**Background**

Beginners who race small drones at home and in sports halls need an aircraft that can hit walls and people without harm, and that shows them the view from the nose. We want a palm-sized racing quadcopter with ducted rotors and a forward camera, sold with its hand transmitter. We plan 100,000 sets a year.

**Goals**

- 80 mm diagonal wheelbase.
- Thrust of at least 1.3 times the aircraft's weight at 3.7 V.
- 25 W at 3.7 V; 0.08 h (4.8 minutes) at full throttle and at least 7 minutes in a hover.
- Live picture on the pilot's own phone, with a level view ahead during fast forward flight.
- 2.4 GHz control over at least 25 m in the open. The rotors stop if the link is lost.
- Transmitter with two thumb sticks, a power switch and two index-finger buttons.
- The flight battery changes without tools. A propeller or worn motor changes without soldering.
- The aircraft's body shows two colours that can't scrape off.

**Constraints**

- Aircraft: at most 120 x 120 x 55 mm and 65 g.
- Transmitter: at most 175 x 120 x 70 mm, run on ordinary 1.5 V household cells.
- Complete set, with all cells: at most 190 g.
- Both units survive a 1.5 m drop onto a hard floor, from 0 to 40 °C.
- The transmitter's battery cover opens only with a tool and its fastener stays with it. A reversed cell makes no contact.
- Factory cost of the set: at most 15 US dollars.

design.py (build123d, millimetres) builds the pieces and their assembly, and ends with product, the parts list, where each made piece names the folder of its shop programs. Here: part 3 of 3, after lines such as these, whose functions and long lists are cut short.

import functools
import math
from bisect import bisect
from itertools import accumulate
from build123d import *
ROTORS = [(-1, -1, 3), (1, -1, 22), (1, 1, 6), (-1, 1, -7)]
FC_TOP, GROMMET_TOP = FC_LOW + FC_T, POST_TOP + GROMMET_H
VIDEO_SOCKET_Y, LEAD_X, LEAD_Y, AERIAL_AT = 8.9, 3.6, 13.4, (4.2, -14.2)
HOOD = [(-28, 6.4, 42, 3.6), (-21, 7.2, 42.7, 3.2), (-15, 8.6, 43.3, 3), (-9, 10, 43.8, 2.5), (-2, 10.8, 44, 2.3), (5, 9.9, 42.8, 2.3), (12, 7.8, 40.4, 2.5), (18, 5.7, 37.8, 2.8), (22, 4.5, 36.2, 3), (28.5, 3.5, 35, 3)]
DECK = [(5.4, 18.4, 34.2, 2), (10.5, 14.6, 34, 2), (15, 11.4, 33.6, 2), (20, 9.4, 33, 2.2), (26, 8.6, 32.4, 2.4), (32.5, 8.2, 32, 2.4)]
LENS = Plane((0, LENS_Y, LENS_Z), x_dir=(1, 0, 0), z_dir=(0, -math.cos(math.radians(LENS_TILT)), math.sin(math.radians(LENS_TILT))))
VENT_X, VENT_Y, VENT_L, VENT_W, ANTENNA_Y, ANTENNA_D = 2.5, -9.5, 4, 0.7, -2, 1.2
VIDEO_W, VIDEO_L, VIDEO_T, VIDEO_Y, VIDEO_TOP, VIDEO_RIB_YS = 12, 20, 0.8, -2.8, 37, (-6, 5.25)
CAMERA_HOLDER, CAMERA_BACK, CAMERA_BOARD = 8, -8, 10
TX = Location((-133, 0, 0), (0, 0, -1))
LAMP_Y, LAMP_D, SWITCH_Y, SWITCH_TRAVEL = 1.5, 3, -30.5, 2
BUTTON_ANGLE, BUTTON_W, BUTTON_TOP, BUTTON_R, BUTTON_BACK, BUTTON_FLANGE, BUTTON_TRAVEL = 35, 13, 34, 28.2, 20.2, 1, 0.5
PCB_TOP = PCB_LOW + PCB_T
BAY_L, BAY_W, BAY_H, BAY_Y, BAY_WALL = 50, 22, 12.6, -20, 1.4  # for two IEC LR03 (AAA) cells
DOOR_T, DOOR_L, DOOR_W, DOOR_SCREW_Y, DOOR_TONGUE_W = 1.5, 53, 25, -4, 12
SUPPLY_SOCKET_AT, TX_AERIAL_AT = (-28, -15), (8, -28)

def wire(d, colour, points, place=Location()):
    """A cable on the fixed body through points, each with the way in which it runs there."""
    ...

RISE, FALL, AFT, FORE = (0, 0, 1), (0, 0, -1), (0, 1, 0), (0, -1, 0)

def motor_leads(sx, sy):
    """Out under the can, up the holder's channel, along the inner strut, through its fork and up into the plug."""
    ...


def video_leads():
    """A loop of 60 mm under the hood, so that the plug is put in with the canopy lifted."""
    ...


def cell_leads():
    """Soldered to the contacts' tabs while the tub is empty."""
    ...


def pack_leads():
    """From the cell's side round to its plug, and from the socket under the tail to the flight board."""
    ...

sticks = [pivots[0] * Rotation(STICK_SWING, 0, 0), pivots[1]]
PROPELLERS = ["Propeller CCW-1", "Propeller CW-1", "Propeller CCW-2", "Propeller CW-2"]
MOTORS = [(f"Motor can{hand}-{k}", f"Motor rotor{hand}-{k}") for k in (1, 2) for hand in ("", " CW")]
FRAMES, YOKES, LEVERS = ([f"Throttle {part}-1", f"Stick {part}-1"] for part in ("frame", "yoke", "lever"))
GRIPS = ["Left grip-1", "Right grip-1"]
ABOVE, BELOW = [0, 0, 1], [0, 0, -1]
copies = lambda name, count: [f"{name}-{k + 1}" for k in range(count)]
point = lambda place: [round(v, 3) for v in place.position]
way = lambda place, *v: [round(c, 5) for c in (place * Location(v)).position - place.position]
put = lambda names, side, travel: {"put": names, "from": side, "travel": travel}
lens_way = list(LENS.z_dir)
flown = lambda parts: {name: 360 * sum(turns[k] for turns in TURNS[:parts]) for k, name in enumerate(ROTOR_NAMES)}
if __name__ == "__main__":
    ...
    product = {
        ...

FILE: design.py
        # Aircraft rail VBAT: flight cell, 3.7 V, 22.5 A, protected at 18 A; 3.7 A in a hover, 6.6 A at full throttle (7.3 on a full cell) and 14 A at most for 0.1 s, by the 1.5 mm red and black leads and the cell plug (the only hard stop) to J1 and J2 of the flight board.
        #   Motors 1 to 4, 1.6 A each: low-side transistors Q1 to Q4 with flyback diodes, sockets J3 (anticlockwise), J4 (clockwise), J5 (anticlockwise) and J6 (clockwise), 0.6 mm pairs along the inner struts.
        #   The processor reads each motor's current on its own 10 milliohm shunt, R14 to R17. It allows the peak, 3.8 A, for 0.1 s of a run-up (7 K in a plug's contact), then the plugs' 2 A,
        #   and 8.3 A in all; a rotor that stays at its limit for 0.3 s is jammed, and all four are cut off until the throttle has been closed.
        # Aircraft rail +3V0: regulator U4, 50 mA, for processor U1, motion sensor U2 (I2C) and radio U3 (SPI), whose wire antenna lies in the hood.
        # Transmitter rail: two AAA cells, 3 V, 30 mA, by two 0.8 mm wires and the keyed supply plug to J1, and through a 200 mA resettable fuse and the power switch, for processor, radio, both sticks, both buttons, lamp and buzzer.
        "cables": [
            *[lead for sx, sy, _ in ROTORS for lead in motor_leads(sx, sy)],
            *pack_leads(),
            *video_leads(),
            wire(0.4, "orange", [(LENS.from_local_coords((0, -1, CAMERA_BACK - 1)), -LENS.z_dir), ((0, VIDEO_Y - VIDEO_L / 2 + 1.2, VIDEO_TOP - VIDEO_T), RISE)]),
            *cell_leads(),
            # Wire antennas, each with a free end: video, receiver, transmitter
            wire(0.7, "#e6f0dc", [((0, ANTENNA_Y, VIDEO_TOP), RISE), ((0, ANTENNA_Y, 44), RISE), ((-0.7, ANTENNA_Y - 2.4, 46.4), (-0.3, -1, 0)), ((-7.5, -19.5, 44), (-0.5, -1, -0.2))]),
            wire(0.5, "grey", [((*AERIAL_AT, FC_TOP), RISE), ((AERIAL_AT[0] + 1.4, AERIAL_AT[1] + 4, 30.5), (0.3, 1, 0.3)), ((6.5, 0, 31.5), AFT), ((4.5, 12, 32), (-0.3, 1, 0))]),
            wire(0.6, "grey", [((*TX_AERIAL_AT, PCB_TOP), RISE), ((TX_AERIAL_AT[0] + 1, TX_AERIAL_AT[1] + 5, 29), (0.2, 1, 0)), ((12, -1, 29), AFT)], TX),
        ],
        "order": [
            {"put": ["Frame-1"]}, put(copies("Cell pad", 2), ABOVE, 23),
            *[put(list(motor), BELOW, 30) for motor in MOTORS],
            *[s for k in range(1, 5) for s in ({"group": f"holder {k}", "steps": [{"put": [f"Motor holder-{k}"]}, put([f"Foot-{k}"], BELOW, 6)]}, put([f"@holder {k}"], BELOW, 20))],
            {"group": "flight board", "steps": [{"put": ["Flight board-1"]}, put(copies("Motor socket", 4), BELOW, 6), put(["Video socket-1"], ABOVE, 6), put(copies("Grommet", 4), ABOVE, 6)]},
            put(["@flight board"], ABOVE, 15), put(["Board screw-1"], ABOVE, 12), put(copies("Motor plug", 4), BELOW, 22),
            put(PROPELLERS, ABOVE, 12),
            {"group": "hood", "steps": [{"put": ["Hood-1"]}, put(["Camera bracket-1"], lens_way, 8), {"put": ["Camera-1"], "path": [[-4 * v for v in lens_way], [0, 0, -16]]}, put(["Video board-1"], BELOW, 14)]},
            {"group": "canopy", "steps": [{"put": ["Body shell-1"]}, {"put": ["@hood"], "turn": {"at": [0, HOOD[-1][0], DECK[-1][2]], "axis": [-1, 0, 0], "angle": 50}, "path": [[0, -14, 0], [0, 0, 25]]}]},
            put(["Video plug-1"], ABOVE, 8), put(["@canopy"], ABOVE, 25),
            put(copies("Canopy screw", 3), ABOVE, 20),
            put(["Flight cell-1"], [0, 1, 0], 70), put(["Cell plug-1", "Cell socket-1"], [0, 1, 0], 20),  # the plug comes on the cell's leads and the socket on the board's; put in as a pair
            {"group": "transmitter board", "steps": [
                {"put": ["Transmitter board-1"]},
                *[put(list(module), ABOVE, 10) for module in zip(FRAMES, YOKES, LEVERS)],
                *[put([f"Tact switch-{k}", f"Tact stem-{k}"], ABOVE, 10) for k in (1, 2)],
                put(["Power switch-1", "Power switch lever-1"], ABOVE, 10), put(["Lamp-1"], ABOVE, 10), put(["Supply socket-1"], ABOVE, 10), put(["Slider-1"], ABOVE, 10)]},
            {"group": "transmitter", "steps": [
                {"put": ["Lower shell-1"]}, put(["Minus contact-1", "Plus contact-1", "Bridge contact-1"], BELOW, 20),  # the supply plug's leads are soldered to the tabs here, in the open tub
                put(["@transmitter board"], ABOVE, 30), put(copies("Post screw", 6), ABOVE, 20), put(["Supply plug-1"], ABOVE, 8), put(copies("Shoulder button", 2), ABOVE, 20),
                *[put([f"Stick dome-{k + 1}"], way(sticks[k], 0, 0, 1), 15) for k in (0, 1)],
                put(GRIPS, ABOVE, 35), put(["Centre panel-1"], ABOVE, 25), put(copies("Shell screw", 8), BELOW, 28),
                put(copies("Pod cap", 2), ABOVE, 20), *[put([f"Knob-{k + 1}"], way(sticks[k], 0, 0, 1), 12) for k in (0, 1)],
                put(copies("AAA cell", 2), BELOW, 16),
                {"put": ["Cell door-1"], "turn": {"at": point(TX * Location((0, BAY_Y - DOOR_W / 2 - 0.2, 0))), "axis": way(TX, -1, 0, 0), "angle": 15}, "path": [way(TX, 0, 3, -0.8), [0, 0, -10]]},
                put(["Door screw-1"], BELOW, 14)]},
            put(["@transmitter"], ABOVE, 65),
        ],
        "show": [
            {"move": {"power": SWITCH_TRAVEL}, "seconds": 0.5}, {"light": True, "seconds": 0.3},
            {"move": {"throttle": 30, **flown(1)}, "seconds": 1.2},
            {"move": {"throttle": 45, "pitch": 22, **flown(2)}, "seconds": 1.2, "steady": True},
            {"move": {"throttle": 30, "pitch": 0, "roll": 22, "right button": BUTTON_TRAVEL, **flown(3)}, "seconds": 1.2, "steady": True},
            {"move": {"roll": 0, "yaw": -22, "right button": 0, **flown(4)}, "seconds": 1.2, "steady": True},
            {"move": {"throttle": 0, "yaw": 0, **flown(5)}, "seconds": 1},
        ],
        "spec": {"grams": 175, "volts": 3.7, "watts": 25, "run_hours": 0.08},
    }
